Subject: Companion robots for health checks in village clinics

Dear design office,

Our regional health authority is preparing a tender for a table-top health companion robot. It stands in village clinics and day centres, takes blood pressure on an arm put through its body, and has a turning head with a touch screen for questions, results and video calls. We need 3,000 a year. Samples will be measured against the figures below.

Most users are elderly, sit alone at the table and have one hand free. Upper arms measure 200 to 360 mm round. The cuff must close on a 300 mm arm within 20 s of one key press. The forearm rests on the machine with 50 N, and some people lean on the arm in the tunnel with 150 N. Cuff pressure must stay within 330 mmHg under any single fault, no cuff may stay inflated beyond 3 minutes, and a power cut must free the arm. What touches the skin must wipe clean and be replaceable by our technicians.

The picture should be at least 150 mm wide. The head must turn at least 40 degrees each way, and from one side to the other in 2 s. People will also turn it by hand, with up to 3.6 N m against its end stop. A 10 N touch on the screen must not tip the machine.

Table space is short: at most 280 mm wide, 530 mm high, and 450 mm deep in use. One nurse carries it between rooms, so it may weigh 4.5 kg without the mains adapter. Four vials of test strips (body 32 mm, cap 34 mm, 50 mm tall) must travel with it.

Our clinics stock 15 V medical adapters with a 5.5 x 2.1 mm plug. The machine may draw 30 W, and should work for half an hour without mains.

Kind regards,
Procurement, Regional Health Authority

# The design

**What the table and the arm ask for**

The largest arm, 360 mm round, is 115 mm across. I give the tunnel's mouths a bore of 130.4 mm, so the arm has almost 8 mm all round. The tunnel's axis lies 124 mm above the table, which leaves room for pumps and boards below it. An egg-shaped torso goes round that, with the neck on top. The outcome is 475 mm high and 260 mm wide over its foot.

The loads are these: 50 N of forearm behind the machine, 150 N on the tunnel, 3.6 N m on the head's stop and 10 N on the screen. The last one turns out to be the hardest to meet.

**Closing a cuff on an arm nobody helps**

A motor could wind a strap round the arm, but a power cut would then need a clutch to free it. Air with valves that stand open without current lets go by itself, so I choose air.

One bladder is not enough. Its inner face, 447 mm round, would have to shrink to 200 mm, and the folds would lie under the measurement. I use two. The outer one pushes inward and winds up a spiral PET sheet, and the inner one, carried on that sheet, measures. It is 130 mm wide and 356 mm long, almost once round the largest arm.

On a 300 mm arm the outer bladder fills a ring from 71 mm radius down to 48 mm, 146 mm wide: about 1.26 l. One 2.5 l/min pump takes 30 s and misses the target; two take 15 s. A third pump fills the measuring bladder. Each circuit has two valves and a spring relief valve that passes 5 l/min at 44 kPa, which is 330 mmHg. Only the start key can set the latch that powers pumps and valves, and a 150 s timer clears it.

The loss of the adapter's 15 V clears it too, since the battery would otherwise carry the measurement on and hold the arm through a mains failure. The neck's wires bring the 15 V to the measuring board, where a voltage monitor sends the latch one pulse when it falls below 12 V. As it is a single pulse, the start key can begin again on the battery.

A knitted liner keeps the arm off the bladders. On a 200 mm arm it must reach 207 mm from mouth to mouth, yet the mouths stand 147 mm apart. A folded pleat at each end lets it pay out to 211 mm.

**A door that becomes an armrest**

A fixed shelf would fit within 450 mm, but it would leave the tunnel open when the machine is carried. I hinge the rear lid instead. Folded down 86 degrees, it is the forearm rest, and the machine is 378 mm deep. A leg on its outside stands on the table, and is the grip when the lid is shut. The forearm's 50 N acts 65 mm behind the hinge and the leg stands 106 mm behind it, so the leg takes 31 N and the hinge 19 N. Without the leg, the 12 mm heel at the hinge would press on the shell with 50 × 65 / 12 = 270 N. A coiled spring pin of 4 mm gives the hinge its drag.

The closed tunnel is also where the strip vials travel. They sit in a barrel of two hinged halves, whose lugs drop into slots in the front mouth.

**Keeping it on its feet**

The screen leans back 20 degrees, with its middle about 381 mm above the table. A touch square to it pushes back and slightly down, and tips the robot over its rear feet. Under the torso alone, these would end 81 mm behind the neck, and each newton would give 323 N mm. With 3.5 kg centred 16 mm ahead of the neck, the robot would hold 34.3 × 97 / 323 = 10.3 N there, but only about 9 N at the picture's top edge and about 7 N from the side. An arm leaning on the tunnel would tip it with about 60 N on the front lip, or 85 N on the rear one.

Toes that reach some 107 mm behind the neck would stick out 19 mm past the foot of the torso, where sleeves catch, and would do nothing against a push from the side. So the base plate runs out under the shells, all round, as a foot 236 mm long and 260 mm wide, with a rounded edge that sleeves slide off. Its rubber feet end 114 mm before and behind the neck, and 125 mm to each side; 10 N from the side, level with the screen's middle, needs at least 2 × 10 × 381 / 34.3 = 222 mm in all. A touch on the picture's top edge gives 362 N mm per newton, so the robot holds 34.3 × 130 / 362 = 12.3 N there, and 34.3 × 125 / 381 = 11.3 N from the side. The foot's own 0.08 kg is left out of these sums, and only helps.

The shells stand on this plate. With 150 N on the rear lip, each rearmost foot takes under 50 N some 20 mm outside the shell, which bends the 3.5 mm plate at about 10 MPa, a quarter of what ABS bears.

The foot alone is not enough. Without a counterweight the robot would weigh 2.9 kg, and hold only 28.5 × 125 / 381 = 9.4 N from the side. So I put about 0.59 kg of 12.7 mm steel plate low in the belly. Ribs in the chest shell take its knocks, and four screws only keep it in.

**Turning the head**

A tilt drive is not asked for, so there is one axis. The head weighs about 1 kg with its mass some 80 mm from the axis, so its inertia is 0.0064 kg m². Reaching 60 deg/s in 0.1 s takes 0.07 N m. A standard servo gives 0.4 N m rated and 1.3 N m stalled, which leaves plenty for friction and the wires. Ninety degrees take about 1.6 s.

The servo must not carry the head. It hangs in rubber grommets from a bent steel bracket and only turns a hollow shaft, which runs in a 30 x 42 x 7 ball bearing. The bearing sits in an acetal ring that both torso shells capture. One thin bearing lets a tall head rock, so three bosses under the shaft's flange stand 0.2 mm above that ring and land on it.

The controller uses 45 degrees each way; steel tabs stop the shaft at 48. At 3.6 N m a tab sees 3,600 / 23.8 = 151 N, and about 180 MPa in its bend, against a yield of 355 MPa.

Power and speaker wires pass down the shaft and out of a window in its side, with a free loop below. Service loops in the head let the face come 100 mm forward while plugged in.

**Screen, sound and supply**

An 8 inch display shows a picture about 173 mm wide. Behind it an aluminium plate clamps the display and carries the main board. Four microphones lie in a ring under the crown, a camera sits above the screen, and a speaker is on each flank of the torso. The battery holds 7.4 V × 3.4 Ah = 25 Wh, or 50 minutes at 30 W.

**Making 3,000 a year**

That volume pays for injection moulds, so shells, tunnel, frames and barrel are ABS, with 2.5 mm shell walls and, as a rule, 0.6 degrees of draft on ribs and posts. The torso splits across the tunnel into chest and back, each pulled along the tunnel's direction. The shaft is glass-filled nylon. Its bearing seat is milled after moulding, and the acetal ring's is bored. Steel brackets are laser-cut and bent, since stamping dies would not pay. Films and cloths are cut on steel-rule dies, and the bladders are welded by radio frequency.

**Putting it together and opening it again**

In the torso, everything goes into the chest shell from behind: counterweight, air module, base with its board and battery, neck, then speaker panels. All leads in the torso are clipped and plugged before the tunnel slides in. The back shell closes it with six screws under plugs. To change the liner, a technician removes the back and pulls two hoses, and the tunnel comes out clear of every lead. The face comes off by four screws.

**Check against the brief**

- Size: met for the machine alone, at 260 wide, 475 high and 378 mm deep in use. The vial barrel must come out of the tunnel for a measurement, and then needs about 215 x 120 mm of table of its own, or 420 x 120 mm when it lies open. Shut, it makes 260 + 120 = 380 mm of width beside the machine, or 378 + 120 = 498 mm of depth behind it, both over the limits. This stays open: the authority has yet to say whether the barrel may lie elsewhere; if not, the vials need another place in the machine.
- Mass: met by estimate, 3.6 kg plus about 0.3 kg for the barrel; to be weighed.
- Arms of 200 to 360 mm: met on bore and liner length; the cuff's fit, and the folds that the liner gathers on a thin arm, are to be tested.
- Closing in 20 s: 15 s at the pumps' free flow; to be tested against back pressure.
- 330 mmHg: to be tested. The relief valve reaches that figure at the full flow of two pumps, so the only margin is that pumps give less under pressure. If that is too little, a valve that opens below 40 kPa must replace it.
- 3 minutes: to be tested. The timer opens the valves after 150 s, which leaves 30 s for the air to go.
- Release in a power cut: met by the valves, not yet shown for the arm. When all power is lost, the valves fall open. When only the mains fails, the loss of the adapter's 15 V clears the latch and they fall open too, at the price of a measurement to be started again on the battery. How soon the cuff then lets go is to be measured; if it is slow, the hose connectors, fittings and valves need wider bores, since all the air of a bladder leaves through one connector of 2 mm bore.
- Forearm of 50 N: met for standing; the rest's strength is to be tested.
- Lean of 150 N: met for standing, on both lips. The front lip is 16 mm past the feet and takes 34.3 × 98 / 16 = 210 N before the robot tips; the rear lip is only 6 mm past them and takes far more. The tunnel's strength is to be tested.
- Screen touch of 10 N: met by calculation. The picture's top edge takes 12.3 N with the head straight, and its upper corners take about 11.5 N or more with the head turned as far as its stop. A sideways push on the head tips it at 11.3 N.
- Picture, head angle and speed: met, at 173 mm, 45 degrees and 1.6 s.
- 3.6 N m on the stop: the tabs hold it at about half their yield. The three 2.2 mm screws behind them, and the servo's gears, which the hand back-drives on the way there, are to be tested.
- 30 W: to be tested. Computer, pumps, valves and speakers add up to 19 W before display and losses, and a stalled servo adds 9 W, so the controller must stop the servo's pulse while the pumps run, or a hand on the head would stall it.
- Half an hour without mains: met by calculation.
- Vials: met. The rack's four 32.6 mm holes pass the bodies and stop the 34 mm caps, and the barrel is 104 mm across inside.
- Adapter and plug: met, with a 5.5 x 2.1 mm jack for 15 V.
- Liner: replaceable, as told above. That its knit wipes clean isn't shown; its coating must be specified first.
- One free hand: the start key takes a single press of about 3.5 N. Handling the rest and the barrel so is to be tried with users; they may need larger grips.

design.py (build123d, millimetres) builds the pieces and their assembly, and ends with product, the parts list, where each made piece names the folder of its shop programs. Its other words: bodies: what moves as one, the first standing still; joins: how the copies of a body hold; joints: a tree, each at 0 in the pose drawn; holds_by: the pair that keeps a setting, or hand, or load; stops: copies that meet at the end of a range; cables: drawn only; order: each copy with the way it comes from, and how far; show: about six seconds of the product at work; beside: lies by the product; prop: only held or worked on; in_place: wound, tied or threaded where it sits; carries: the load of its use; yearly: how many are made in a year; spec: the ratings, loads, sizes and flows of such a product; drives: what moves each axis. Part 1 of 3:

FILE: design.py
"""Table-top health companion robot: a blood pressure tunnel through its torso, and a head with a touch display that turns."""

import functools
import math

from build123d import *


# ---- Mouldings and their screws
WALL, RIB, DRAFT = 2.5, 1.4, 0.6
SCREW, PILOT, CLEAR, BOSS = 2.9, 2.3, 3.3, 6.0  # ST2.9 screws for plastics
SMALL_SCREW, SMALL_PILOT, SMALL_CLEAR, SMALL_BOSS = 2.2, 1.7, 2.6, 4.6  # ST2.2
SHEET, BEND_R, PCB = 1.21, 1, 1.6

# ---- Torso: the front is +x, the neck stands on the z axis
TORSO_ROWS = [  # z, reach of the back, reach of the chest, half width
    (3, 88, 108, 84), (20, 105, 119, 97), (55, 120, 130, 112), (110, 121, 130, 118),
    (170, 115, 112, 111), (225, 94, 86, 90), (262, 70, 70, 70), (282, 54, 59, 55)]
TORSO_FULL, TORSO_FOOT, SEAM = 2.15, 3, 0.2
LIP_RUNS, LIP_DEEP = [(28, 82), (238, 256)], 3
LEDGE, LEDGE_Z, LEDGE_FALL = 57, 263.6, 11
COLLAR_BEAD, COLLAR_CURVE = [(LEDGE, LEDGE_Z), (55.3, 267.3), (50.5, 269.7)], [(50, 271), (46, 274), (44, 279)]
LEDGE_SEAM = 0.4  # depth of the line across the back of the ledge
COLLAR_TOP = 281.6
COLLAR_ROOM = [(43, 261.6), (43, 263.4), (53, 263.75), (52, 266.2), (44, 271.2), (41.6, 277)]  # groove of the locating ring
SCOOP_Y, SCOOP_Z, SCOOP_LEAN, SCOOP_BROW = 102.5, 155, 12, 58.5  # the brow stands upright, so far above the middle of the flat
WELLS = [(81, 228, 0), (106, 98, 30), (80, 17, 36)]  # y, z, and the x at which each meets its boss
WELL_MOUTH, WELL_WALL, WELL_FLOOR, WELL_STEPS = 8, 1.6, 2.5, (-25, 2)
PLUG_LONG, PLUG_SLANT = 15, 65
BASE_RIM = (118, 130, 1.5)  # the base runs out under the shells as a wide foot: half its length and width, and the rounding of its edge
BASE_TOP, BASE_PLAY, BASE_FINS = 6.5, 0.05, {1: ((26, 34), 13, 12), -1: ((14, 50), 6, 8)}  # fins of chest and back: their y, reach and height
BASE_EAR, EAR = (20, 70, 11), (2.5, 8, 3.5)  # where the base is screwed to the chest; each ear's thickness, width and rise over its screw
FEET, FOOT = [(-110, 15), (-80, 86), (16, 121), (80, 86), (110, 15)], (10, 3)  # round the base's rim
WEIGHT_FRONT, WEIGHT_THICK, WEIGHT_ROWS = 85, 12.7, (7, 20, 36, 54, 80)  # counterweight; the heights of its outline's corners
WEIGHT_X = WEIGHT_FRONT - WEIGHT_THICK
CRADLE_PLAY, CRADLE_RIB, CRADLE_FLANKS, CRADLE_OVER = 0.4, 1.2, (24, 52, 66), (80, 88)  # heights of the ribs at its flanks; y and top of the rib over each horn
WEIGHT_SCREWS, WEIGHT_SCREW, WEIGHT_PILOT, WEIGHT_CLEAR, WEIGHT_BOSS = [(34, 34), (58, 42)], 3.5, 2.8, 4, 7

# ---- Side pieces, on the scoops
SIDE_X, SIDE_HIGH, SIDE_FULL = 8, 11, 2.7
SIDE_FOOT, SIDE_TOP, GRILLE = (50, 57), (45, 53), (42, 50)  # half sizes
GRILLE_THICK, GRILLE_PITCH, GRILLE_HOLE, GRILLE_FIELD, GRILLE_SCREWS = 2, 3.9, 2.2, 24, 35
SIDE_WINDOW, WINDOW_R, HOOK_Y, HOOK_WIDE, HOOK_CATCH = (72, 80), 8, 22, 10, -3
SPEAKER, SPEAKER_DEEP, SPEAKER_EARS, SPEAKER_TAGS, SPEAKER_Z, GASKET = 50, 16, 29.5, (5, 18), 2, (51, 44, 1.5)

# ---- Start key
KEY_Z, KEY, KEY_PROUD, KEY_BACK, KEY_TRAVEL = 228, (25, 12), 2, 73, 1
KEY_BOARD_X, KEY_SCREWS, KEY_BOARD, KEY_SWITCH = 63.6, 32, (72, 16), (10, 6.4)
KEY_COLLAR, KEY_OVERTRAVEL = (8, 5.3), 0.3  # the key's stops, outside and bore; how far the board gives before they land
PLUNGER, PLUNGER_GRIP, PLUNGER_SUNK = 6.5, 0.05, 1  # the actuator of a MEC 5G switch

# ---- Tunnel and cuff
AXIS_Z, MOUTH, RING_R, RING_FLANGE, RING_KEY, RING_KEY_ANGLE = 124, 65.2, 75, 81, (2, 4), 45
TUBE_BORE, TUBE_WALL, TUBE_END, TUBE_LIP, TUBE_PLAY = 78.8, 2.5, 76, 82, 0.3
SPIGOT_R, SPIGOT_X, SPIGOT_LEAD, SPIGOT_RIBS = 67.7, TUBE_END - TUBE_WALL, 0.6, (6, 1.2, 72)  # the stop ribs: count, thickness, radius outside
TUBE_FLANGE, TUBE_EARS, TUBE_EAR_R = 83.5, (25, 115), 87
NOZZLE_ANGLE, NOZZLE_HOLE, NOZZLE_BORE, NOZZLE_STEM, NOZZLE_FLANGE = 45, 10, 3, 8, (12, 0.8)
FILM = 0.5  # soft PVC film, and the cloths
OUTER_BAG = (77.9, 146, 12, 20, 90)  # radius outside, width, gap between its ends in degrees, width of its pleat, angle of its nozzle
INNER_BAG = (73.6, 130, 80, 9, 285)
CHANNEL, CHANNEL_SLOT, CHANNEL_ARC, CHANNEL_LAND = 16, 4, (70, 293), 5  # the air channel's width and slot; its ends and the land that shuts the slot, in degrees
CURLER, CURLER_WIDE, CURLER_ARCS, CURLER_STEP, CURLER_LEAD, CURLER_CORNER = 0.8, 134, (285, 100), 1.5, 2, 12
NOSE = (25, 29, 0.9)  # radius and angle of the sheet's turned-in end, and the flat behind it
COVER_NOSE, COVER_TAIL = 10.5, 90  # degrees of the cuff cover on the sheet's nose, and on its tail
LINER_HALF, LINER_PLEAT, HOOP, HOOP_THICK, HOOP_PLAY = 71, 20, 5, 1.5, 0.2
CLIP_X, CLIP, CLIP_WAY, CLIP_SLIT, CLIP_AHEAD = -42, (16, 12, 6), (12, 4.2), 1, 5  # CLIP_AHEAD: of each speaker's middle

# ---- Forearm rest
HINGE_X, HINGE_Z, REST_OPEN = -125.4, 52, 86
PIN, PIN_EASE, PIN_FREE, PIN_LONG = 4, 0.1, 4.3, 55  # the lugs' holes, and how much wider the arms' are; an ISO 8751 pin before it is driven in
KNUCKLE, HEEL, HEEL_GAP = 4.2, 12, 0.1
REST_ARMS, ARM_THICK, LUGS = (9, 18.5), 3, (23, 4)
REST_R, REST_WALL_R, REST_WALL_HIGH, REST_RING, PAD_LEAN = 59, 53, 9, (22, 1.2), 1
REST_Z = AXIS_Z - MOUTH + REST_R + 0.1
LEG_Z, LEG_TIP, LEG_WALL, LEG_DRAFT = REST_Z + 36, 17, 2, 3  # the leg under the open rest
LEG_X = HINGE_X + (FOOT[1] - HINGE_Z - (LEG_Z - HINGE_Z) * math.cos(math.radians(REST_OPEN))) / math.sin(math.radians(REST_OPEN))

# ---- Air module
SUPPORT_X, SUPPORT_THICK, SUPPORT_SCREWS = 50, 2.2, [(92, 116), (87, 41)]
PUMPS, PUMP, PUMP_LONG = [(-83, 65), (-62, 34), (83, 65)], 27, 58
SLEEVE, SLEEVE_LONG, CUP, CUP_DEEP = 3, 26, 31.4, 28
VALVES, VALVE, VALVE_WINDOW = [(-91, 96), (-34, 29), (34, 29), (91, 96)], (13, 15, 20), (7, 15.2)
BARB, BARB_LONG, HOSE, RELIEF = 3.5, 7, 5, (10, 20)
FITTING_X, FITTING_Z, FITTING_Y, FITTING_PITCH, FITTING_POST = -58, 48, 62, 8, (-50, 56, 7.5)
BATTERY_X, BATTERY = 52, (68, 38, 19)
STRAP_X, STRAP_WIDE, STRAP_SCREWS, STRAP_Z = 30, 12, 28, 13
PAD, PAD_PRESSED, BATTERY_PAD = 3, 2, 20  # foam pads of battery and display
STRAP_TOP = BASE_TOP + BATTERY[2] + PAD_PRESSED
ROCKER_AT, ROCKER_SUNK = (22, 52), 6
MEASURE_X, MEASURE_Z, MEASURE_BOARD, MEASURE_SCREWS = -34, 12, (76, 96), (66, 86)
SENSORS = [(-24, -30), (-24, 30)]  # on the measuring board
SENSOR_PORT, SENSOR_HOSE = (3, 1), 4.5  # the port of an XGZP6859D, outside and bore; its silicone hose, which has a bore of 2.5

# ---- Neck
NECK_TOP, NECK_R, NECK_SCREW_R, NECK_SCREWS = 285, 41.3, 33, (60, 180, 300)
BEARING, BEARING_Z, SEAT_GRIP = (30, 42, 7), 266, 0.08  # 6806
RING_TOP, RING_EDGE, RING_LUG, RING_PLAY, ROCK_GAP = 270.8, 48.5, 8, 0.3, 0.2
CIRCLIP = (28.6, 3.25, 1.4)  # groove, radial wall and thickness of the spiral ring
STOP_SCREW_R, STOP_SCREWS, STOP_RING, STOP_TAB, STOP_HIGH = 25, (90, 180, 270), (19.2, 28.5), (20.3, 27.3), 8.5
STOP_THICK = 1.9  # its bends have the same radius
HEAD_TURN, STOP_ANGLE, LIMITER = 45, 48, 6
SERVO, SERVO_Z, SERVO_X, SERVO_HOLES, SERVO_EAR = (40, 20, 38), 208.5, 10, (48, 10), 27  # standard servo
SERVO_HOLE, GROMMET = 4.3, (6.6, 1.5)
HORN_Z, HORN_PCD, HORN_THICK = 253, 14, 3.5
BRACKET_LONG, BRACKET_LEGS, BRACKET_FEET, BRACKET_TOP, BRACKET_SCREWS = 60, 22, 39, 258, [(-12, 32), (20, 32)]
BRACKET_TAIL = (30, 20)  # it carries the clip of the neck's wires
TAB_Y, TAB_Z, TAB_WIDE, TAB_END = 32, 249.5, 10, 245  # the bracket's tabs, which are screwed to the chest
TAB_X = SERVO_X + BRACKET_LONG / 2 + BEND_R

# ---- Head: its own x runs across the face, y up the face and z out of it
HEAD_AT, HEAD_LEAN = (21.5, 0, 381.5), 20
HEAD_WIDE, HEAD_HIGH, HEAD_DEEP, HOOD, HEAD_RISE = 121, 98.5, 111.5, 6, 8
HEAD_FULL, HEAD_BULGE, HEAD_BACK = (3.6, 2.8), (2.2, 2.3), 108.5
RIM_CURVE = [(-110, 1.5), (-75, -1), (-48, -3.5), (-15, -10), (20, -4.5), (55, 3.5), (80, 5), (110, 1)]
CROWN_AT, CROWN_LEAN, CROWN_R, CROWN_HOLE = (92.4, -45), 4, 37.5, 29
CROWN_VENTS, CROWN_PITCH, CROWN_BRIDGE = 7, 3.5, 28
CROWN_BLEND = (38, 28)  # radius and depth of the flare under the crown
CROWN_KEY, CROWN_KEY_PLAY = (1.2, 3), 0.25  # the rib that clocks the crown and its microphones
CROWN_KEY_Y = -CROWN_HOLE - 0.5
MIC_R, MIC_BOARD, MIC_DROP, BOOT = 20, (52, 18), 5.5, 6
JACK_Y, HEAD_VENTS = -10, (6, 10, 14, 18, 22)
POWER_KEY, PANEL_HOLE = (21, -3), 8.2
COVER, FRAME_THICK, CHEEK_DEEP = 2, 2.2, 13
GLASS_ROOM, GLASS_HOLE, TAPE, TAPE_WIDE, TOUCH_SLOT = 0.7, 8, 0.5, 5, (-97, 20)
FACE_SCREWS, FACE_WELL, FACE_PLUG = [(84, 74), (76, -74)], 26, (7.1, 5)
DISPLAY, DISPLAY_VIEW, DISPLAY_Y = (184, 114, 4), (173, 108), -4  # 8 inches
DISPLAY_ROOM = 2
DISPLAY_PAD = (132, 108, PAD, 10)  # wide, high, thick, band
CAMERA_Y, CAMERA_SCREWS, CAMERA_Z = 72, 11, -11
SPREADER, SPREADER_SCREWS = (138, 132), (128, 121)
SPREADER_Z = -COVER - FRAME_THICK - TAPE - DISPLAY[2] - PAD_PRESSED
MAIN_BOARD, MAIN_SCREWS, STANDOFF = (116, 80), (106, 70), 6
ANTENNA_AT, ADAPTER_AT = (-46, 76), (-222, 140)

# ---- Storage barrel: it lies open on the table while an arm is measured. Shut, it is stowed in the tunnel
BARREL_AT, BARREL_TURN = (-141, 467), -28
BARREL_R, BARREL_LONG, BARREL_WALL, BARREL_COLLAR = 54, 210, 2, (60, 24)
BARREL_FEET, MAGNET, MAGNET_AT = (22, 15), (6, 2), (198, 54)
BARREL_KNUCKLE = (3, 6, 0.3)  # radius, width, play
BARREL_PIN, BARREL_GRIP, PIN_PLAY, BARREL_HINGE = (2, 18), 0.03, 0.25, 36
BARREL_LUG, CATCH_X, CATCH_WIDE = (5, 2.4, 22), 103, 5  # long, thick and y of the collar's lugs; the slots that they drop into
SLOTS, SLOT, SLOT_TOP, RACK_EDGE = (14, 104), (8, 6), -9, 50.9
RACK_FOOT = SLOT_TOP - SLOT[1] + 0.05
VIALS, VIAL, RACK_BAY = [(x, y) for x in (28, 88) for y in (-20, 20)], (32, 34), (18, 60)
RACK_ENDS = (6, 114)

# ---- Sockets, each on its board
LOAD_SOCKETS = {name: (32, y) for name, y in {"valve 1": -32, "pump 1": -24, "pump 2": -16, "valve 2": -8, "valve 3": 0, "pump 3": 16, "valve 4": 24}.items()}
MEASURE_SOCKETS = {**LOAD_SOCKETS, "servo": (31, 8), "key": (-12, -42), "switch": (-14, 42), "battery": (0, 42), "neck": (21, 42)}
MAIN_SOCKETS = {"jack": (-40, -34), "neck": (-14, -34), "left": (25, -25), "right": (47, -25), "microphones": (-26, 34), "camera": (0, 34), "antenna": (26, 33), "display": (50, 0),
                "power key": (-38, 28)}
KEY_SOCKET, MIC_SOCKET = (-20, 0), (0, -19)
MODULE, THERMAL_PAD = (40, 40, 2.8), (36, 36, 2.5)  # the computer module, under the main board

UP, DOWN = (Align.CENTER, Align.CENTER, Align.MIN), (Align.CENTER, Align.CENTER, Align.MAX)
CUT, KEEP = Mode.SUBTRACT, Mode.INTERSECT
FLIP, HANDS = Rot(180, 0, 0), (-1, 1)
HEAD = Plane(HEAD_AT, x_dir=(0, 1, 0), z_dir=(math.cos(math.radians(HEAD_LEAN)), 0, math.sin(math.radians(HEAD_LEAN)))).location
REST = Pos(HINGE_X, 0, HINGE_Z) * Rot(0, -REST_OPEN, 0) * Pos(-HINGE_X, 0, -HINGE_Z)
NECK_IN_HEAD = HEAD.inverse() * Pos(0, 0, NECK_TOP)
CROWN_IN_HEAD = Pos(0, *CROWN_AT) * Rot(-90 - CROWN_LEAN, 0, 0)


def sin(angle):
    return math.sin(math.radians(angle))


def cos(angle):
    return math.cos(math.radians(angle))


def tan(angle):
    return math.tan(math.radians(angle))


def polar(r, angle):
    return r * cos(angle), r * sin(angle)


def both(spots):
    """Each (a, b, ...) with its mirror image (-a, b, ...)."""
    return [(side * a, *rest) for a, *rest in spots for side in (-1, 1)]


def across(x, y, z):
    """A place whose own z runs along the tunnel, toward the front."""
    return Plane((x, y, z), x_dir=(0, 1, 0), z_dir=(1, 0, 0)).location


def scoop(hand, roof=0.0, inset=0.0):
    """The flat of the scoop on the right (-1) or left (1) side; roof is its draft toward the front."""
    out = Vector(tan(roof), hand * cos(SCOOP_LEAN), sin(SCOOP_LEAN)).normalized()
    return Plane(Vector(0, hand * SCOOP_Y, SCOOP_Z) - out * inset, x_dir=Vector(0, 0, 1).cross(out), z_dir=out)


def scoop_room(hand, roof, inset):
    """What a scoop takes from the torso: all outside its flat and its brow."""
    flat, out = scoop(hand, roof, inset), Vector(tan(roof), hand, 0).normalized()
    brow = Plane(scoop(hand).from_local_coords((0, SCOOP_BROW)) - out * inset, z_dir=out)
    return (flat.location * Pos(-150, -150, 0) * Solid.make_box(300, 300, 60)).split(brow)


def side_place(hand):
    return Pos(SIDE_X, 0, 0) * scoop(hand).location


def post(d, length, mode=Mode.ADD, draft=DRAFT):
    """A drafted round feature: d across where it starts, wider by its draft after length (up or down)."""
    far = d / 2 + abs(length) * tan(draft)
    Cone(*((d / 2, far) if length > 0 else (far, d / 2)), abs(length), align=UP if length > 0 else DOWN, mode=mode)


def rib(wide, high, length, mode=Mode.ADD, draft=DRAFT):
    """The same, with a rectangle as its section."""
    more = abs(length) * tan(draft)
    wedge = Solid.make_wedge(wide, abs(length), high, -more, -more, wide + more, high + more)
    add(Rot(math.copysign(90, length), 0, 0) * Pos(-wide / 2, 0, -high / 2) * wedge, mode=mode)


def bore(d, length, mode=CUT):
    Cylinder(d / 2, abs(length), align=UP if length > 0 else DOWN, mode=mode)


def revolved(*points):
    return Solid.revolve(Face(Wire.make_polygon([(r, 0, z) for r, z in points])), 360, Axis.Z)


def spun(*points, mode=Mode.ADD):
    """A feature turned about z from its (r, z) corners."""
    add(revolved(*points), mode=mode)


def pilot_pin(d, length):
    return revolved((0, 0), (d / 2 + 0.4, 0), (d / 2, math.copysign(0.5, length)), (d / 2 - abs(length) * tan(DRAFT), length), (0, length))


def pilot(d, length):
    """A cored hole for a screw that cuts its own thread, with its lead-in."""
    add(pilot_pin(d, length), mode=CUT)


def bulge(angle, full):
    """A point of a rounded square of half size 1; full = 2 is a circle."""
    return polar((abs(cos(angle)) ** full + abs(sin(angle)) ** full) ** (-1 / full), angle)


def loop(points):
    return Edge.make_spline(points, periodic=True, parameters=list(range(len(points) + 1)))


def oval(wide, high, z, full=SIDE_FULL):
    return Face(Wire([loop([(wide * x, high * y, z) for x, y in (bulge(a, full) for a in range(0, 360, 10))])]))


# ---------------------------------------------------------------- Torso

def girth(z, inset=0.0):
    """Back, chest and half width at height z, on a smooth curve through the rows, inset under the skin."""
    def row(at):
        return [sum(r[i] * math.prod((at - o[0]) / (r[0] - o[0]) for o in TORSO_ROWS if o is not r) for r in TORSO_ROWS) for i in (1, 2, 3)]
    return [size - inset * math.hypot(1, above - below) for size, below, above in zip(row(z), row(z - 0.5), row(z + 0.5))]


def skin_x(side, y, z, inset=0.0):
    """Where the back (-1) or the chest (1) lies at y and z."""
    sizes = girth(z, inset)
    return side * sizes[side > 0] * (1 - abs(y / sizes[2]) ** TORSO_FULL) ** (1 / TORSO_FULL)


def waist(z, inset, angles):
    back, chest, wide = girth(z, inset)
    return [(x * (chest if x > 0 else back), y * wide, z) for x, y in (bulge(a, TORSO_FULL) for a in angles)]


@functools.cache
def egg(side, inset=0.0):
    """One half of the torso, running on a little past the seam, with both scoops."""
    reach = 96 + 2 * inset
    angles = [90 - 90 * side + reach * k / 8 for k in range(-8, 9)]
    arcs = [Edge.make_spline(waist(z, inset, angles), parameters=list(range(17))) for z in range(-3, 286, 16)]
    with BuildPart() as half:
        add(Solid.make_loft([Wire([arc, Edge.make_line(arc @ 1, arc @ 0)]) for arc in arcs]))
        add([scoop_room(hand, side * DRAFT, inset) for hand in HANDS], mode=CUT)
    return half.part


def collar_outside():
    """Trims an egg to the foot, the ledge and the collar."""
    with BuildSketch(Plane.XZ) as profile:
        with BuildLine():
            Polyline(COLLAR_CURVE[-1], (COLLAR_CURVE[-1][0] - 0.1, COLLAR_TOP), (0, COLLAR_TOP), (0, BASE_TOP + BASE_PLAY), (160, BASE_TOP + BASE_PLAY), (160, LEDGE_Z - LEDGE_FALL), COLLAR_BEAD[0])
            Spline(COLLAR_BEAD)
            Line(COLLAR_BEAD[-1], COLLAR_CURVE[0])
            Spline(COLLAR_CURVE)
        make_face()
    revolve(profile.sketch, Axis.Z, mode=KEEP)


def collar_inside():
    spun((0, -9), (160, -9), (160, COLLAR_ROOM[0][1] - LEDGE_FALL + 1), *COLLAR_ROOM, (COLLAR_ROOM[-1][0] - 0.2, 290), (0, 290), mode=KEEP)


def saddle_spot(side, corner, angle, axis=AXIS_Z):
    """A corner is (r, x), or (r, r0, inset, dx): dx in front of the skin at radius r0."""
    r, *rest = corner
    x = rest[0] if len(rest) == 1 else skin_x(side, rest[0] * sin(angle), axis + rest[0] * cos(angle), rest[1]) + rest[2]
    return x, r * sin(angle), axis + r * cos(angle)


def saddle(side, corners, axis=AXIS_Z):
    """A ring round the tunnel's mouth, from the corners of its section."""
    rings = [loop([saddle_spot(side, c, a, axis) for a in range(0, 360, 10)]) for c in corners]
    return Solid(Shell([Face.make_surface_from_curves(a, b) for a, b in zip(rings, rings[1:] + rings[:1])])).fix()


def seam_strip(hand, run, outer, inner, x):
    """A strip along the seam, between two depths under the skin."""
    heights = [run[0] + (run[1] - run[0]) * k / 4 for k in range(5)]
    a, b = (Edge.make_spline([(x, hand * girth(z, inset)[2], z) for z in heights]) for inset in (outer, inner))
    return Face(Wire([a, Edge.make_line(a @ 1, b @ 1), b, Edge.make_line(b @ 0, a @ 0)]))


def outward(y, z):
    """The angle, about the tunnel's direction, from a place near the seam to the wall beside it."""
    lean = math.degrees(math.atan(girth(z - 0.5)[2] - girth(z + 0.5)[2]))
    return lean if y > 0 else 180 - lean


def base_fins(side):
    """Fins that stand on the base plate, each with a lead-in at its tip."""
    spots, reach, high = BASE_FINS[side]
    with BuildPart(mode=Mode.PRIVATE) as fin:
        with Locations(across(0, 0, high / 2 + reach * tan(DRAFT) + 0.04)):
            rib(RIB, high, side * (reach + 16))
        split(bisect_by=Plane((side * 2.5, 0, 0), z_dir=(side * sin(35), 0, cos(35))))
    with Locations([(skin_x(side, y, BASE_TOP, WALL) - side * reach, hand * y, BASE_TOP) for y in spots for hand in HANDS]):
        add(fin.part, mode=CUT)


def inner_y(x, z):
    """Half of the room's width in the chest, at x and z."""
    back, chest, wide = girth(z, WALL)
    return wide * (1 - (x / chest) ** TORSO_FULL) ** (1 / TORSO_FULL)


def side_window(hand):
    """Its upper and lower edges are drafted from the seam."""
    wide, high = (size / 2 for size in SIDE_WINDOW)
    edge = [(-wide, high - 0.4), (hand * SIDE_X, high + 0.1), (wide, high - 0.4)]
    with BuildSketch(Plane(side_place(hand)), mode=Mode.PRIVATE) as window:
        Polygon(*((x, -y) for x, y in edge), *reversed(edge), align=None)
        fillet([corner for corner in window.vertices() if abs(corner.X) > wide - 1], WINDOW_R)
    return window.sketch


def seam_cuts(side):
    """What both shells share: the windows behind the side pieces, and the notch that clocks the locating ring."""
    for hand in HANDS:
        extrude(side_window(hand), amount=6, both=True, mode=CUT)
    with Locations((side * COLLAR_ROOM[0][0], 0, COLLAR_ROOM[0][1] + 1)):
        Box(10, RING_LUG + 2 * RING_PLAY, 4, mode=CUT)


def key_outline(more, x):
    with BuildSketch(Plane(across(x, 0, KEY_Z))) as outline:
        Ellipse(KEY[0] + more, KEY[1] + more)
    return outline.sketch.face()


def ring_key():
    """The rib that clocks the decorative ring. Its notch lies where the arm's load bends the ring least."""
    return across(*saddle_spot(1, (RING_FLANGE, RING_FLANGE, WALL, -3), RING_KEY_ANGLE)) * Rot(0, 0, -RING_KEY_ANGLE)


def chest_bosses():
    """(x, y, z) of the mouths of the bosses for the back shell, the inner support, the base and the neck."""
    return ([(max(x, SEAM), y, z) for y, z, x in both(WELLS)] + [(SUPPORT_X + SUPPORT_THICK, y, z) for y, z in both(SUPPORT_SCREWS)]
            + [(x, hand * y, z) for x, y, z in ((BASE_EAR[0] + EAR[0], *BASE_EAR[1:]), (TAB_X + SHEET, TAB_Y, TAB_Z)) for hand in HANDS])


def weight_outline(x=0.0, more=0.0):
    """The counterweight's outer edge, which follows the belly, at x along its own z."""
    edge = [(math.floor(inner_y(WEIGHT_FRONT, z) - 2), z) for z in WEIGHT_ROWS]
    rim = Wire.make_polygon([(y, z, x) for y, z in edge + [(-y, z) for y, z in reversed(edge)]])
    return Face(rim.offset_2d(more, Kind.INTERSECTION) if more else rim)


def weight_cradle():
    """Ribs that tie the counterweight's bosses to the belly, and run on under it, beside it and over it. They take its knocks; the screws only keep it in."""
    mouth, over = WEIGHT_X + 1, CRADLE_OVER
    level = [(y, z) for y, z in WEIGHT_SCREWS] + [(inner_y(WEIGHT_FRONT, z) - 6, z) for z in CRADLE_FLANKS]
    upright = [(*WEIGHT_SCREWS[1], BASE_TOP + 1), (*over, CRADLE_FLANKS[-1])]
    with BuildPart(mode=Mode.PRIVATE) as cradle:
        for hand in HANDS:
            for y, z in level:
                with Locations((hand * (y + 30), z, mouth)):
                    rib(60, CRADLE_RIB, 48)
            for y, top, bottom in upright:
                with Locations((hand * y, (top + bottom) / 2, mouth)):
                    rib(CRADLE_RIB, top - bottom, 48)
        play = CRADLE_PLAY + WEIGHT_THICK * tan(DRAFT)
        loft([weight_outline(mouth - 0.2, play + 1), weight_outline(mouth + 0.8, play), weight_outline(WEIGHT_FRONT + 0.2, CRADLE_PLAY)], ruled=True, mode=CUT)
    add(across(0, 0, 0) * cradle.part, mode=CUT)


def make_chest_shell():
    with BuildPart() as shell:
        add(egg(1))
        collar_outside()
        with BuildPart(mode=CUT):  # the room inside, less all that stands in it
            add(egg(1, WALL))
            collar_inside()
            with Locations([across(x if x > SEAM else -2, y, z) for x, y, z in chest_bosses()]):
                post(BOSS, 58, CUT)
            with Locations([across(WEIGHT_FRONT, y, z) for y, z in both(WEIGHT_SCREWS)]):
                post(WEIGHT_BOSS, 45, CUT)
            weight_cradle()
            with Locations([across(x + 1.5, y, z) * Rot(0, 0, outward(y, z)) * Pos(8, 0) for y, z, x in both(WELLS)]):
                rib(13, RIB, 40, CUT)
            loft([key_outline(1.8, KEY_BACK), key_outline(2.1, KEY_BACK + 25)], mode=CUT)
            with Locations([across(KEY_BOARD_X, y, KEY_Z) for y in (-KEY_SCREWS, KEY_SCREWS)]):
                post(SMALL_BOSS, 25, CUT)
            with Locations(ring_key()):
                rib(*RING_KEY, 10, CUT)
            base_fins(1)
            add([Solid.extrude(seam_strip(hand, (low - 1, high + 1), -3, WALL + 1.5, -2), (45, -hand * 0.6, 0)) for hand in HANDS for low, high in LIP_RUNS], mode=CUT)
        split(bisect_by=Plane.YZ.offset(SEAM))
        add([Solid.extrude(seam_strip(hand, run, WALL + 0.2, WALL + 1.3, SEAM), (-LIP_DEEP, 0, 0)) for hand in HANDS for run in LIP_RUNS])  # the lip behind the seam
        seam_cuts(1)
        with Locations(across(70, 0, AXIS_Z)):
            bore(2 * RING_R, 80)
        loft([key_outline(0.45, KEY_BACK - 1), key_outline(0.15, KEY_BACK + 22)], mode=CUT)
        add([across(x, y, z) * pilot_pin(PILOT, min(skin_x(1, y, z, WALL) - x - 4, 16)) for x, y, z in chest_bosses()], mode=CUT)
        with Locations([across(KEY_BOARD_X, y, KEY_Z) for y in (-KEY_SCREWS, KEY_SCREWS)]):
            pilot(SMALL_PILOT, 9)
        with Locations([across(WEIGHT_FRONT, y, z) for y, z in both(WEIGHT_SCREWS)]):
            pilot(WEIGHT_PILOT, 16)
    return shell.part


def make_counterweight():
    """Low in the belly, it keeps the robot down under a press on the screen. Its own z runs along the tunnel, x across and y up from the table."""
    with BuildPart() as weight:
        with BuildSketch() as outline:
            add(weight_outline())
            with Locations((0, AXIS_Z)):
                Circle(TUBE_FLANGE + 0.5, mode=CUT)
            with Locations((0, BASE_TOP)):
                Rectangle(BATTERY[1] + 6, 2 * BATTERY[2] + 6, mode=CUT)
            fillet(outline.vertices(), 3)
        extrude(amount=WEIGHT_THICK)
        with Locations(both(WEIGHT_SCREWS)):
            bore(WEIGHT_CLEAR, WEIGHT_THICK)
    return weight.part


def hinge_pad(inset=0.0):
    """The pad behind the hinge: the rest's arms land on it when shut, and its heel when the robot is lifted with the rest open."""
    with Locations(Pos(HINGE_X, 0, HINGE_Z) * Rot(0, PAD_LEAN, 0) * across(KNUCKLE + inset, 0, -4.5)):
        rib(2 * (LUGS[0] + LUGS[1] / 2 + 1 - inset), 19 - 2 * inset, 20, draft=6)


def well_d(y, z, x):
    """The bore of a screw well at x."""
    return WELL_MOUTH - 2 * (x - skin_x(-1, y, z)) * tan(DRAFT)


def spigot_ribs(side, long, mode):
    """Stops for the tunnel's lip, round a spigot. They shut the hoop's pocket as well."""
    count, thick, outside = SPIGOT_RIBS
    with Locations(across(side * (TUBE_LIP + TUBE_PLAY), 0, AXIS_Z)):
        with PolarLocations((outside + SPIGOT_R - 1) / 2, count, 90):
            rib(outside - SPIGOT_R + 1, thick, side * long, mode)


def make_back_shell():
    with BuildPart() as shell:
        add(egg(-1))
        collar_outside()
        hinge_pad()
        with BuildPart(mode=CUT):  # the room inside, less all that stands in it
            add(egg(-1, WALL))
            collar_inside()
            hinge_pad(WALL)
            with Locations(across(-SPIGOT_X, 0, AXIS_Z)):  # the spigot, which enters the liner's hem
                post(2 * (SPIGOT_R - SPIGOT_LEAD), -2 * SPIGOT_LEAD, CUT, math.degrees(math.atan(0.5)))
                with Locations((0, 0, -2 * SPIGOT_LEAD)):
                    post(2 * SPIGOT_R, -50, CUT)
            spigot_ribs(-1, 40, CUT)
            for y, z, x in both(WELLS):
                with Locations(across(2, y, z)):
                    post(well_d(y, z, 2) + 2 * WELL_WALL, -80, CUT)
                    with Locations(Rot(0, 0, outward(y, z)) * Pos(9, 0, -6)):
                        rib(11, RIB if abs(y) < SCOOP_Y else WELL_MOUTH, -50, CUT)
            with Locations([across(-106, hand * y, 42) for y in REST_ARMS for hand in HANDS]):  # ribs behind the hinge
                rib(RIB, 40, -22, CUT)
            base_fins(-1)
        split(bisect_by=Plane.YZ.offset(-SEAM), keep=Keep.BOTTOM)
        for y, z, x in both(WELLS):  # each well runs on to its boss, and sits over its tip
            reach = max(x, SEAM) + (1 if x else 0)
            with Locations(across(reach, y, z)):
                post(well_d(y, z, reach) + 2 * WELL_WALL - 0.2 if x else BOSS, -reach - SEAM - 0.1)
                if x:
                    post(BOSS + 1, -1, CUT, -20)
                bore(CLEAR, -6)
            for k, start in enumerate([*(WELL_STEPS if x else ()), max(x, SEAM) - WELL_FLOOR]):  # the long wells are stepped
                with Locations(across(start, y, z)):
                    post(well_d(y, z, start) - 0.1 * k, -130, CUT)
        seam_cuts(-1)
        with Locations(across(-SPIGOT_X, 0, AXIS_Z)):
            post(2 * MOUTH, -55, CUT)
            post(2 * (MOUTH + SPIGOT_LEAD), -1.2 * SPIGOT_LEAD, CUT, -45)  # the liner turns round this edge
        with Locations(Pos(-LEDGE, 0, LEDGE_Z) * Rot(0, -math.degrees(math.atan(LEDGE_FALL / (160 - LEDGE))), 0) * Pos(-10.5, 0, 0) * Rot(45, 0, 0)):
            Box(20, LEDGE_SEAM * math.sqrt(2), LEDGE_SEAM * math.sqrt(2), mode=CUT)
        add(saddle(-1, [(MOUTH - 1, MOUTH, 0, 2.4), (MOUTH + 1.9, MOUTH + 1.9, 0, -0.5), (MOUTH - 1, MOUTH + 1.9, 0, -3)]), mode=CUT)  # no sharp edge meets the arm
        with BuildPart() as lugs:
            with Locations([across(HINGE_X - 6, y, HINGE_Z) for y in (-LUGS[0], LUGS[0])]):
                rib(LUGS[1] - 0.2, 12, KNUCKLE + 7)
            with BuildSketch(Plane.XZ):
                with Locations((HINGE_X, HINGE_Z)):
                    Circle(KNUCKLE + 0.3)
                    Polygon((-0.2, -KNUCKLE - 0.3), (6, -KNUCKLE - 0.6), (6, KNUCKLE + 0.6), (-0.2, KNUCKLE + 0.3), align=None)
            extrude(amount=PIN_LONG, both=True, mode=KEEP)
        with Locations(Pos(HINGE_X, 0, HINGE_Z) * Rot(90, 0, 0)):
            Cylinder(PIN / 2, PIN_LONG, mode=CUT)
    return shell.part


def make_screw_plug():
    with BuildPart() as plug:
        with Locations((0, 0, -PLUG_LONG)):
            post(WELL_MOUTH - 0.1, 2 * PLUG_LONG)
        chamfer(plug.edges().sort_by(Axis.Z)[0], 0.6)
        split(bisect_by=Plane.XY.rotated((0, PLUG_SLANT, 0)), keep=Keep.BOTTOM)
        split(bisect_by=Plane.XY.offset(8), keep=Keep.BOTTOM)
    return plug.part


def plug_place(y, z):
    """Turned in its well so that its slant lies flush."""
    x = skin_x(-1, y, z)
    lean = Vector(0, skin_x(-1, y + 0.1, z) - x, skin_x(-1, y, z + 0.1) - x)
    return Plane((x + 0.8, y, z), x_dir=lean, z_dir=(-1, 0, 0)).location


def ring_section():
    edge, tip, lead = RING_R - 0.2, SPIGOT_X, SPIGOT_LEAD
    return [(edge, edge, 0, 0), (73.5, 73.5, -0.8, 0), (71, 73.5, -0.8, -0.3), (67.5, RING_R, 0, -3.5), (66, RING_R, 0, -8),
            (MOUTH, tip + lead), (MOUTH + lead, tip), (SPIGOT_R - lead, tip), (SPIGOT_R, tip + 2 * lead), (SPIGOT_R + 0.1, TUBE_LIP),
            (68.2, RING_R, 0, -9), (70.5, 70.5, WALL + 1.8, 0), (RING_FLANGE, RING_FLANGE, WALL + 2.6, 0), (RING_FLANGE, RING_FLANGE, WALL + 0.1, 0), (edge, edge, WALL + 0.1, 0)]


def barrel_catches(mode):
    """Two slots in the floor of the mouth. The lugs of the stowed barrel drop into them, and it is lifted to come out."""
    with Locations([across(CATCH_X, hand * BARREL_LUG[2], AXIS_Z - MOUTH + 2) for hand in HANDS]):
        rib(CATCH_WIDE, 12, SPIGOT_X - CATCH_X - 1, mode)


def make_decorative_ring():
    room = [(SPIGOT_R - 0.7, TUBE_END), (SPIGOT_R - 0.4, RING_R, 0, -8), (70, 70.5, WALL + 1, 0), (RING_R, RING_R, WALL + 1, 0), (RING_R, TUBE_END)]  # of each stop rib
    with BuildPart() as ring:
        add(saddle(1, ring_section()))
        with BuildPart():
            spigot_ribs(1, 45, Mode.ADD)
            flanks = [Face(Wire.make_polygon([saddle_spot(1, corner, a) for corner in room])) for a in range(0, 360, 360 // SPIGOT_RIBS[0])]
            extrude(flanks, amount=WALL, both=True, mode=KEEP)
        with Locations(ring_key()):
            Box(RING_KEY[0] + 0.5, RING_KEY[1] + 0.6, 20, mode=CUT)
        barrel_catches(CUT)
    return ring.part


def make_start_key():
    seat, long = across(KEY_BOARD_X + KEY_SWITCH[1], 0, KEY_Z), KEY_BACK - KEY_BOARD_X + 20
    with BuildPart() as key:
        loft([key_outline(0.2, KEY_BACK - 1.5), key_outline(-0.15, KEY_BACK + 22)])
        extrude(key_outline(1.8, KEY_BACK), amount=-1.5)  # flange
        with BuildPart(mode=CUT):
            loft([key_outline(-1.4, KEY_BACK - 2), key_outline(-1.8, KEY_BACK + 22)])
            add(egg(1, 2 - KEY_PROUD), mode=KEEP)
        with Locations(seat):  # a ribbed post, whose socket sits on the switch's plunger
            for size in ((2 * KEY[0] - 2, 1.2), (1.2, 2 * KEY[1] - 2)):
                rib(*size, long)
            with Locations((0, 0, -PLUNGER_SUNK)):
                post(PLUNGER + 2.4, long)
                bore(PLUNGER - PLUNGER_GRIP, PLUNGER_SUNK)
                post(PLUNGER + 0.3, 0.3, CUT, -35)
        with BuildPart(mode=CUT):
            with Locations(seat):
                post(PLUNGER - 1, long, draft=-DRAFT)
            add(egg(1, 2 - KEY_PROUD), mode=KEEP)
        add(egg(1, -KEY_PROUD), mode=KEEP)
        # A hard press goes by two collars to the board where its screws hold it, and not through the switch
        (outside, inside), rise = KEY_COLLAR, KEY_BACK - KEY_BOARD_X - KEY_TRAVEL - KEY_OVERTRAVEL
        for hand in HANDS:
            with Locations(across(KEY_BACK - rise + 2, hand * (KEY[0] + 1.5), KEY_Z)):
                rib(5, WALL - 0.5, rise - 2)
            with Locations(across(KEY_BACK - rise, hand * KEY_SCREWS, KEY_Z)):
                post(outside, rise)
                with Locations((0, 0, rise)):
                    post(inside, -rise, CUT)
                    post(inside + 1, -0.6, CUT, -45)
    return key.part


def rest_leg(inset=0.0):
    """The leg, inset under its skin; its sole lies level when the rest is open."""
    with BuildPart(mode=Mode.PRIVATE) as leg:
        with Locations(across(LEG_X - 2, 0, LEG_Z)):
            post(LEG_TIP - 2 * inset, HINGE_X - LEG_X + 16, draft=LEG_DRAFT)
        split(bisect_by=Plane(REST.inverse() * Pos(0, 0, FOOT[1] + inset)))
    return leg.part


def make_rest():
    """Drawn shut in the tunnel's rear mouth, where its leg is the grip. Folded down, it stands on that leg and carries the forearm."""
    hinge = Pos(HINGE_X, HINGE_Z)
    with BuildPart() as rest:
        with Locations([across(HINGE_X - HEEL - 1, hand * y, HINGE_Z + 25) for y in REST_ARMS for hand in HANDS]):
            rib(ARM_THICK - 0.3, 70, 24)
        with BuildSketch(Plane.XZ):
            with Locations(hinge):
                Circle(KNUCKLE - 0.1)
                heel = [(Rot(0, 0, -REST_OPEN - PAD_LEAN) * Pos(KNUCKLE - HEEL_GAP, -d)).position for d in (HEEL, 0.5)]
                Polygon(*((p.X, p.Y) for p in heel), (0, 0), (KNUCKLE, 1.5), (10, 1.5), (10, 50), (6, 50), (-6, 12), (-HEEL, 0), align=None)
        extrude(amount=PIN_LONG, both=True, mode=KEEP)
        with BuildPart(mode=CUT):  # the arms stay behind the pad until they reach the lid
            with Locations(Pos(HINGE_X, 0, HINGE_Z) * Rot(0, PAD_LEAN, 0) * across(KNUCKLE, 0, 0)):
                Box(PIN_LONG, 60, 20, align=UP)
            with Locations(across(-140, 0, REST_Z)):
                bore(2 * REST_R, 50)
        with BuildPart():
            add(egg(-1))
            with Locations(across(-140, 0, REST_Z)):
                bore(2 * REST_R, 60, KEEP)
        add(rest_leg())
        add(egg(-1, WALL), mode=CUT)
        add(rest_leg(LEG_WALL), mode=CUT)
        r, top = REST_RING[0], WALL + REST_RING[1]
        add(saddle(-1, [(r + 1, r, 1.2, 0), (r, r, 0, top), (r - 0.8, r, 0, top), (r - 1.8, r, 1.2, 0)], REST_Z))
        r, top = REST_WALL_R, WALL + REST_WALL_HIGH
        add(saddle(-1, [(r + 0.4, r, 1.2, 0), (r, r, 0, top - 0.6), (r - 0.7, r, 0, top), (r - 1.7, r, 0, top), (r - 2.3, r, 0, top - 0.6), (r - 2.6, r - 2.6, 1.2, 0)], REST_Z))
        with Locations(Pos(HINGE_X, 0, HINGE_Z) * Rot(90, 0, 0)):
            Cylinder((PIN + PIN_EASE) / 2, PIN_LONG, mode=CUT)
    return rest.part


def make_base_plate():
    with BuildPart() as base:
        long, wide, edge = BASE_RIM
        loft([oval(long - inset, wide - inset, z, TORSO_FULL) for z, inset in ((TORSO_FOOT, edge), ((TORSO_FOOT + BASE_TOP) / 2, 0), (BASE_TOP, edge))])
        top = Plane.XY.offset(BASE_TOP - 0.5)
        with Locations((MEASURE_X, 0, MEASURE_Z)):
            with GridLocations(*MEASURE_SCREWS, 2, 2):
                post(BOSS, top.origin.Z - MEASURE_Z)
                pilot(PILOT, -7.2)
        with Locations([(STRAP_X, y, STRAP_Z) for y in (-STRAP_SCREWS, STRAP_SCREWS)]):
            post(BOSS, top.origin.Z - STRAP_Z)
            pilot(PILOT, -8)
        with Locations((BATTERY_X, 0, BASE_TOP + 6)):  # the battery's bay
            rib(BATTERY[0] + 3.2, BATTERY[1] + 3.2, -6.5)
            rib(BATTERY[0] + 0.5, BATTERY[1] + 0.5, -6, CUT, -DRAFT)
        for y in (-FITTING_POST[1], FITTING_POST[1]):  # posts of the air fittings
            with Locations((FITTING_POST[0], y, FITTING_Z - 4)):
                post(FITTING_POST[2], top.origin.Z - FITTING_Z + 4, draft=2)
                pilot(SMALL_PILOT, -8)
                with Locations((0, 0, -10)):
                    post(FITTING_POST[2] - 2.4, -FITTING_Z, CUT, 2)
        x, y, z = BASE_EAR
        with Locations([(x + EAR[0] / 2, hand * y, z) for hand in HANDS]):  # ears, screwed to the chest and open below, so that the base hangs on its screws
            with Locations((0, 0, EAR[2])):
                rib(EAR[0] - 0.1, EAR[1], top.origin.Z - z - EAR[2])
            Cylinder(CLEAR / 2, 2 * EAR[0], rotation=(0, 90, 0), mode=CUT)
            rib(2 * EAR[0], CLEAR, TORSO_FOOT - z - 1, CUT)
        with Locations([(MEASURE_X, y, BASE_TOP + 2) for y in (-20, 20)]):
            rib(MEASURE_BOARD[0], RIB, -2.5)
        with Locations((*ROCKER_AT, TORSO_FOOT + ROCKER_SUNK + 1.8)):  # the power switch is sunk in the underside
            rib(29, 22, -ROCKER_SUNK, draft=3)
            Box(19.2, 12.9, 6, mode=CUT)
            with Locations((0, 0, -1.8)):
                rib(25, 18, -ROCKER_SUNK - 1, CUT, 3)
        with BuildSketch(Plane.XY.offset(TORSO_FOOT)):  # the pumps draw their air here
            with Locations((30, -52)):
                with GridLocations(6, 0, 7, 1):
                    SlotOverall(22, 2.2, rotation=90)
        extrude(amount=BASE_TOP - TORSO_FOOT, mode=CUT)
    return base.part


def hat(long, legs, feet, rise):
    """Bent strip along x: its middle lies on z = 0, its legs stand at +-legs outside, and its feet lie rise higher."""
    with BuildSketch(Plane.YZ) as section:
        mid = legs - SHEET / 2
        with BuildLine() as line:
            FilletPolyline(*((y, z + SHEET / 2) for y, z in [(-feet, rise), (-mid, rise), (-mid, 0), (mid, 0), (mid, rise), (feet, rise)]), radius=BEND_R + SHEET / 2)
        add(Face(line.wire().offset_2d(SHEET / 2)))
        Rectangle(2 * feet, 4 * abs(rise), mode=KEEP)
    extrude(section.sketch, amount=long / 2, both=True)


def strap_sizes():
    return STRAP_WIDE, BATTERY[1] / 2 + BEND_R + SHEET + 0.5, STRAP_SCREWS + 5, STRAP_Z - STRAP_TOP


def make_battery_strap():
    with BuildPart() as strap:
        hat(*strap_sizes())
        with GridLocations(0, 2 * STRAP_SCREWS, 1, 2):
            Cylinder(CLEAR / 2, 60, mode=CUT)
    return strap.part


def make_battery_pad():
    with BuildPart() as pad:
        with BuildSketch():
            RectangleRounded(STRAP_WIDE, BATTERY_PAD, 1)
        extrude(amount=PAD)
    return pad.part


# ---------------------------------------------------------------- Side pieces

def hook_places():
    return [Rot(0, 0, turn) * Pos(SIDE_WINDOW[0] / 2 - 0.15, y) for turn in (0, 180) for y in (-HOOK_Y, HOOK_Y)]


def hook_window(below=0.0):
    with Locations((1.8, 0, HOOK_CATCH - below)):
        rib(3.6, HOOK_WIDE + 0.4, SIDE_HIGH - HOOK_CATCH + below, CUT)


def make_side_piece():
    floor = SIDE_HIGH - GRILLE_THICK
    with BuildPart() as side:
        extrude(oval(*SIDE_FOOT, 0), amount=1, dir=(0, 0, 1))
        loft([oval(*SIDE_FOOT, 1), oval(SIDE_TOP[0] + 2.2, SIDE_TOP[1] + 2, SIDE_HIGH - 3.5), oval(*SIDE_TOP, SIDE_HIGH)])
        loft([oval(SIDE_FOOT[0] - 1.8, SIDE_FOOT[1] - 1.8, -1), oval(SIDE_TOP[0] - 0.5, SIDE_TOP[1] - 0.5, floor - 2)], mode=CUT)
        extrude(oval(GRILLE[0] + 0.2, GRILLE[1] + 0.2, floor), amount=3, dir=(0, 0, 1), mode=CUT)
        with Locations((0, 0, SPEAKER_Z + 1)):  # the speaker's seat
            post(SPEAKER, floor - SPEAKER_Z - 2, draft=1.5)
            post(SPEAKER - 5, floor, CUT, 1.5)
        with Locations([(x, 0, SPEAKER_Z) for x in (-SPEAKER_EARS, SPEAKER_EARS)]):
            post(SMALL_BOSS, floor - SPEAKER_Z - 1)
            pilot(SMALL_PILOT, 5.8)
        with Locations([(0, y, -2.5) for y in (-GRILLE_SCREWS, GRILLE_SCREWS)]):  # cups for the grille's screws; they locate in the window
            post(SIDE_WINDOW[1] - 2 * GRILLE_SCREWS - 0.4, floor + 1.5, draft=1.5)
            bore(SMALL_CLEAR, 2)
            with Locations((0, 0, 1.6)):
                post(SMALL_BOSS + 1.6, floor + 2, CUT, 1.5)
        toe = [(-0.5, HOOK_CATCH - 1.8), (2.6, HOOK_CATCH - 1.8), (2.6, HOOK_CATCH - 0.7), (1.8, HOOK_CATCH), (-0.5, HOOK_CATCH)]
        with Locations(hook_places()):  # hooks that the shells slide over, each below a window for its steel
            with Locations((-0.85, 0, HOOK_CATCH - 1.8)):
                rib(1.8, HOOK_WIDE, floor - HOOK_CATCH + 1)
            add(Solid.extrude(Face(Wire.make_polygon([(x, -HOOK_WIDE / 2, z) for x, z in toe])), (0, HOOK_WIDE, 0)))
            hook_window()
    return side.part


def grille_spots():
    """The diagonal lattice of the grille: its open holes, and the dimples round them."""
    step = GRILLE_PITCH / math.sqrt(2)
    spots = [(i * step, j * step) for i in range(-18, 19) for j in range(-18, 19) if (i + j) % 2 == 0]
    spots = [(x, y) for x, y in spots if abs(x / (GRILLE[0] - 2.5)) ** SIDE_FULL + abs(y / (GRILLE[1] - 2.5)) ** SIDE_FULL < 1]
    return [p for p in spots if math.hypot(*p) < GRILLE_FIELD], [p for p in spots if math.hypot(*p) >= GRILLE_FIELD]

def make_grille():
    holes, dimples = grille_spots()
    with BuildPart() as grille:
        extrude(oval(*GRILLE, 0), amount=GRILLE_THICK, dir=(0, 0, 1))
        with Locations([(0, y, GRILLE_THICK - SIDE_HIGH - 0.9) for y in (-GRILLE_SCREWS, GRILLE_SCREWS)]):
            post(SMALL_BOSS, SIDE_HIGH - GRILLE_THICK + 0.9)
            pilot(SMALL_PILOT, SIDE_HIGH - GRILLE_THICK)
        add([Solid.make_cylinder(GRILLE_HOLE / 2, 2 * GRILLE_THICK, Plane((x, y, -1))) for x, y in holes]
            + [Solid.make_cylinder(GRILLE_HOLE / 2 - 0.2, 1, Plane((x, y, GRILLE_THICK - 0.4))) for x, y in dimples], clean=False, mode=CUT)
    return grille.part


def make_speaker_gasket():
    with BuildPart() as gasket:
        with BuildSketch():
            Circle(GASKET[0] / 2)
            Circle(GASKET[1] / 2, mode=CUT)
        extrude(amount=GASKET[2])
    return gasket.part


# ---------------------------------------------------------------- Tunnel and cuff: their own z runs along the tunnel, y up

def tube_outside(z):
    return TUBE_BORE + TUBE_WALL - z * tan(DRAFT)


def tube_ears(hand):
    return [polar(TUBE_EAR_R, 90 - hand * angle) for angle in TUBE_EARS]


def nozzle_holes(mode):
    """Half a hole for each bladder's nozzle."""
    with Locations([Rot(0, 0, hand * NOZZLE_ANGLE) * Rot(-90, 0, 0) * Pos(0, 0, TUBE_BORE - 3) for hand in HANDS]):
        bore(NOZZLE_HOLE, 10, mode)


def make_tunnel_tube():
    """Two of these meet flange to flange: the bosses of each enter the ears of the other."""
    floor, throat, lip = TUBE_END - TUBE_WALL, HEM_R + FILM + 0.1, HEM_R + FILM + HOOP_THICK + HOOP_PLAY  # the hem passes the throat; its hoop lies inside the lip
    with BuildPart() as tube:
        spun((TUBE_BORE + 0.5, 0), (TUBE_FLANGE, 0), (TUBE_FLANGE, WALL), (tube_outside(WALL), WALL), (tube_outside(TUBE_END), TUBE_END), (lip + 2, TUBE_END),
             (lip + 1.8, TUBE_LIP), (lip + 0.7, TUBE_LIP), (lip + 0.1, TUBE_LIP - 1), (lip, TUBE_END),
             (throat, TUBE_END), (throat, floor + 0.5), (throat + 0.5, floor), (tube_outside(floor) - TUBE_WALL, floor), (TUBE_BORE, 0.5))
        with BuildSketch():
            for hand in HANDS:
                for x, y in tube_ears(hand):
                    SlotCenterPoint((x * 0.97, y * 0.97), (x, y), 9)
            Circle(TUBE_BORE + 1, mode=CUT)
        extrude(amount=WALL)
        with Locations([(x, y, 11) for x, y in tube_ears(1)]):
            post(BOSS, -9)
        with Locations([(x, y, -1) for x, y in tube_ears(1)]):
            bore(4.8, 1, Mode.ADD)
            pilot(PILOT, 10.5)
        with Locations(tube_ears(-1)):
            bore(5, 1.1)
            bore(CLEAR, WALL)
        with Locations((0, 0.3 - TUBE_BORE - TUBE_WALL, TUBE_END - 4)):  # key, for the inner support
            rib(RIB, 3, 6 - TUBE_END, draft=DRAFT)
        nozzle_holes(CUT)
    return tube.part


def wrap(inside, thick, wide, gap):
    """A strip rolled about z, from z = 0 up; its ends leave gap degrees open on +x."""
    with BuildPart(mode=Mode.PRIVATE) as strip:
        with BuildSketch(Plane.XZ.rotated((0, 0, gap / 2))):
            with Locations((inside, 0)):
                Rectangle(thick, wide, align=Align.MIN)
        revolve(axis=Axis.Z, revolution_arc=360 - gap)
    return strip.part


def layer(bag, depth):
    """The film that lies depth films inside a bladder's back: radius inside, thickness, width, gap."""
    return bag[0] - (depth + 1) * FILM, FILM, *bag[1:3]


HEM_R = SPIGOT_R + 0.1
HEM_Z = LINER_HALF - LINER_PLEAT
WRAPS = {  # radius inside, thickness, width, gap
    "Liner": (HEM_R - 2 * FILM, FILM, 2 * LINER_HALF, 0),
    "Liner pleat": (HEM_R - FILM, FILM, LINER_PLEAT, 0),
    "Liner hem": (HEM_R, FILM, TUBE_END + HOOP - HEM_Z, 0),
    "Liner hoop": (HEM_R + FILM, HOOP_THICK, HOOP, 0),
    "Slip cloth": layer(OUTER_BAG, 3),
    "Air channel": (INNER_BAG[0] - 3 * FILM, 2 * FILM, CHANNEL, 360 + CHANNEL_ARC[0] - CHANNEL_ARC[1]),
    "Pump sleeve": (PUMP / 2, SLEEVE, SLEEVE_LONG, 10)}


def bladder_back(bag):
    """The film on a bladder's outside, with the hole under its hose connector."""
    inside, thick, wide, gap = layer(bag, 0)
    with BuildPart() as film:
        add(wrap(inside, thick, wide, gap))
        with Locations(Rot(0, 0, bag[4]) * across(inside - 1, 0, wide / 2)):
            bore(NOZZLE_BORE, 3)
    return film.part


def bladder_pleat(bag, depth=1):
    """A frame of film, welded to one neighbour round its outer edge and to the other round its inner edge: it unfolds as the bladder fills."""
    (inside, thick, wide, gap), band = layer(bag, depth), bag[3]
    with BuildPart() as film:
        add(wrap(inside, thick, wide, gap))
        with Locations((0, 0, band)):
            add(wrap(inside - 1, thick + 2, wide - 2 * band, gap + 2 * math.degrees(band / (inside + thick / 2))), mode=CUT)
    return film.part


def make_outer_bladder():
    return wrap(*layer(OUTER_BAG, 2))


def make_outer_bladder_pleat():
    return bladder_pleat(OUTER_BAG)


def make_outer_bladder_back():
    return bladder_back(OUTER_BAG)


def make_inner_bladder():
    return wrap(*layer(INNER_BAG, 3))


def make_inner_bladder_gusset():
    """It turns the pleat back out, so that the skin is welded at its very edge and leaves no lip."""
    return bladder_pleat(INNER_BAG, 2)


def make_inner_bladder_pleat():
    return bladder_pleat(INNER_BAG)


def make_inner_bladder_back():
    return bladder_back(INNER_BAG)


def make_air_channel():
    """A fork, welded to the bladder's back round its port. Where the wound cuff pinches the bladder, its slot keeps 4 x 1 open, on to the turn that lies on the arm."""
    inside, thick, wide, gap = WRAPS["Air channel"]
    with BuildPart() as fork:
        add(wrap(inside, thick, wide, gap))
        with Locations(Rot(0, 0, CHANNEL_LAND) * Pos(0, 0, (wide - CHANNEL_SLOT) / 2)):
            add(wrap(inside - 1, thick + 2, CHANNEL_SLOT, gap), mode=CUT)
    return fork.part


def make_slip_cloth():
    """Slick nylon: the curved sheet slides on it, and not on the outer bladder."""
    return wrap(*WRAPS["Slip cloth"])


def curler_hole():
    """Where the inner bladder's nozzle passes, in degrees from the root of the sheet's nose: within its last turn on the thinnest arm."""
    return INNER_BAG[4] - INNER_BAG[2] / 2 + CURLER_LEAD


def spiral(start, thick, runs):
    """A strip as wide as the curved sheet, whose inside face leaves start along y. Each run is an arc (radius inside, angle) or a flat (length). Adds it and returns the place of its end."""
    place, strips = start, []
    for run in runs:
        section = place * Face(Wire.make_polygon([(0, 0, 0), (thick, 0, 0), (thick, 0, CURLER_WIDE), (0, 0, CURLER_WIDE)]))
        if isinstance(run, tuple):
            radius, angle = run
            strips.append(Solid.revolve(section, angle, Axis((place * Pos(-radius, 0)).position, (0, 0, 1))))
            place = place * Pos(-radius, 0) * Rot(0, 0, angle) * Pos(radius, 0)
        else:
            strips.append(Solid.extrude(section, Plane(place).y_dir * run))
            place = place * Pos(0, run)
    add(strips)
    return place


CURLER_START = Pos(INNER_BAG[0] - NOSE[0], -NOSE[2]) * Rot(0, 0, -NOSE[1]) * Pos(NOSE[0], 0)
CURLER_RUNS = [NOSE[:2], NOSE[2], (INNER_BAG[0], CURLER_ARCS[0]), CURLER_STEP, (INNER_BAG[0], CURLER_ARCS[1])]
COVER_R = layer(INNER_BAG, 4)[0]
COVER_START = Rot(0, 0, -COVER_NOSE) * Pos(COVER_R, 0)
COVER_RUNS = [(COVER_R, COVER_NOSE + CURLER_ARCS[0]), CURLER_STEP + 4 * FILM, (COVER_R, COVER_TAIL)]


def make_curved_sheet():
    """A spiral: its inner end slides along the cuff cover as the cuff closes. That end is turned in like a ski, tighter than the thinnest arm, so that its cut edge never touches the cover."""
    r = CURLER_CORNER
    with BuildPart() as sheet:
        end = spiral(CURLER_START, CURLER, CURLER_RUNS)
        for place, way, radius in ((CURLER_START, 1, NOSE[0]), (end, -1, INNER_BAG[0])):  # round corners
            with BuildSketch(Plane(place * across(-0.1, 0, CURLER_WIDE / 2))):
                Rectangle(2 * r, CURLER_WIDE + 2)
                with Locations((way * r, 0)):
                    RectangleRounded(2 * r + 0.1, CURLER_WIDE + 0.1, r, mode=CUT)
            corners = extrude(amount=r / 2, both=True, mode=Mode.PRIVATE)
            with BuildPart(mode=CUT):  # out of this turn only
                add(corners)
                with Locations(place * Pos(-radius, 0, -1)):
                    spun((radius - 0.3, 0), (radius + CURLER + 0.3, 0), (radius + CURLER + 0.3, CURLER_WIDE + 2), (radius - 0.3, CURLER_WIDE + 2), mode=KEEP)
        with Locations(Rot(0, 0, curler_hole()) * across(INNER_BAG[0] - 1, 0, CURLER_WIDE / 2)):
            bore(NOZZLE_FLANGE[0] + 1, 3)
    return sheet.part


def make_cuff_cover():
    """Slick nylon, bonded to the sheet's tail, the bladder's skin and the sheet's nose. The nose lies on it from the start, and it climbs to the bladder at under 2 degrees: a track with no edge."""
    with BuildPart() as cover:
        spiral(COVER_START, FILM, COVER_RUNS)
    return cover.part


def make_liner():
    """A wipe-clean stretch knit. With both pleats drawn out it is 211 long between the spigots, which stand 147 apart."""
    return wrap(*WRAPS["Liner"])


def make_liner_pleat():
    """Sewn to the liner at its outer edge and to the hem at its inner one, 2 from each, and heat-set so that it folds back."""
    return wrap(*WRAPS["Liner pleat"])


def make_liner_hem():
    return wrap(*WRAPS["Liner hem"])


def make_liner_hoop():
    """A closed band, sewn round the hem. It bears on the tunnel's end wall, and the spigot inside it keeps it from folding in."""
    return wrap(*WRAPS["Liner hoop"])
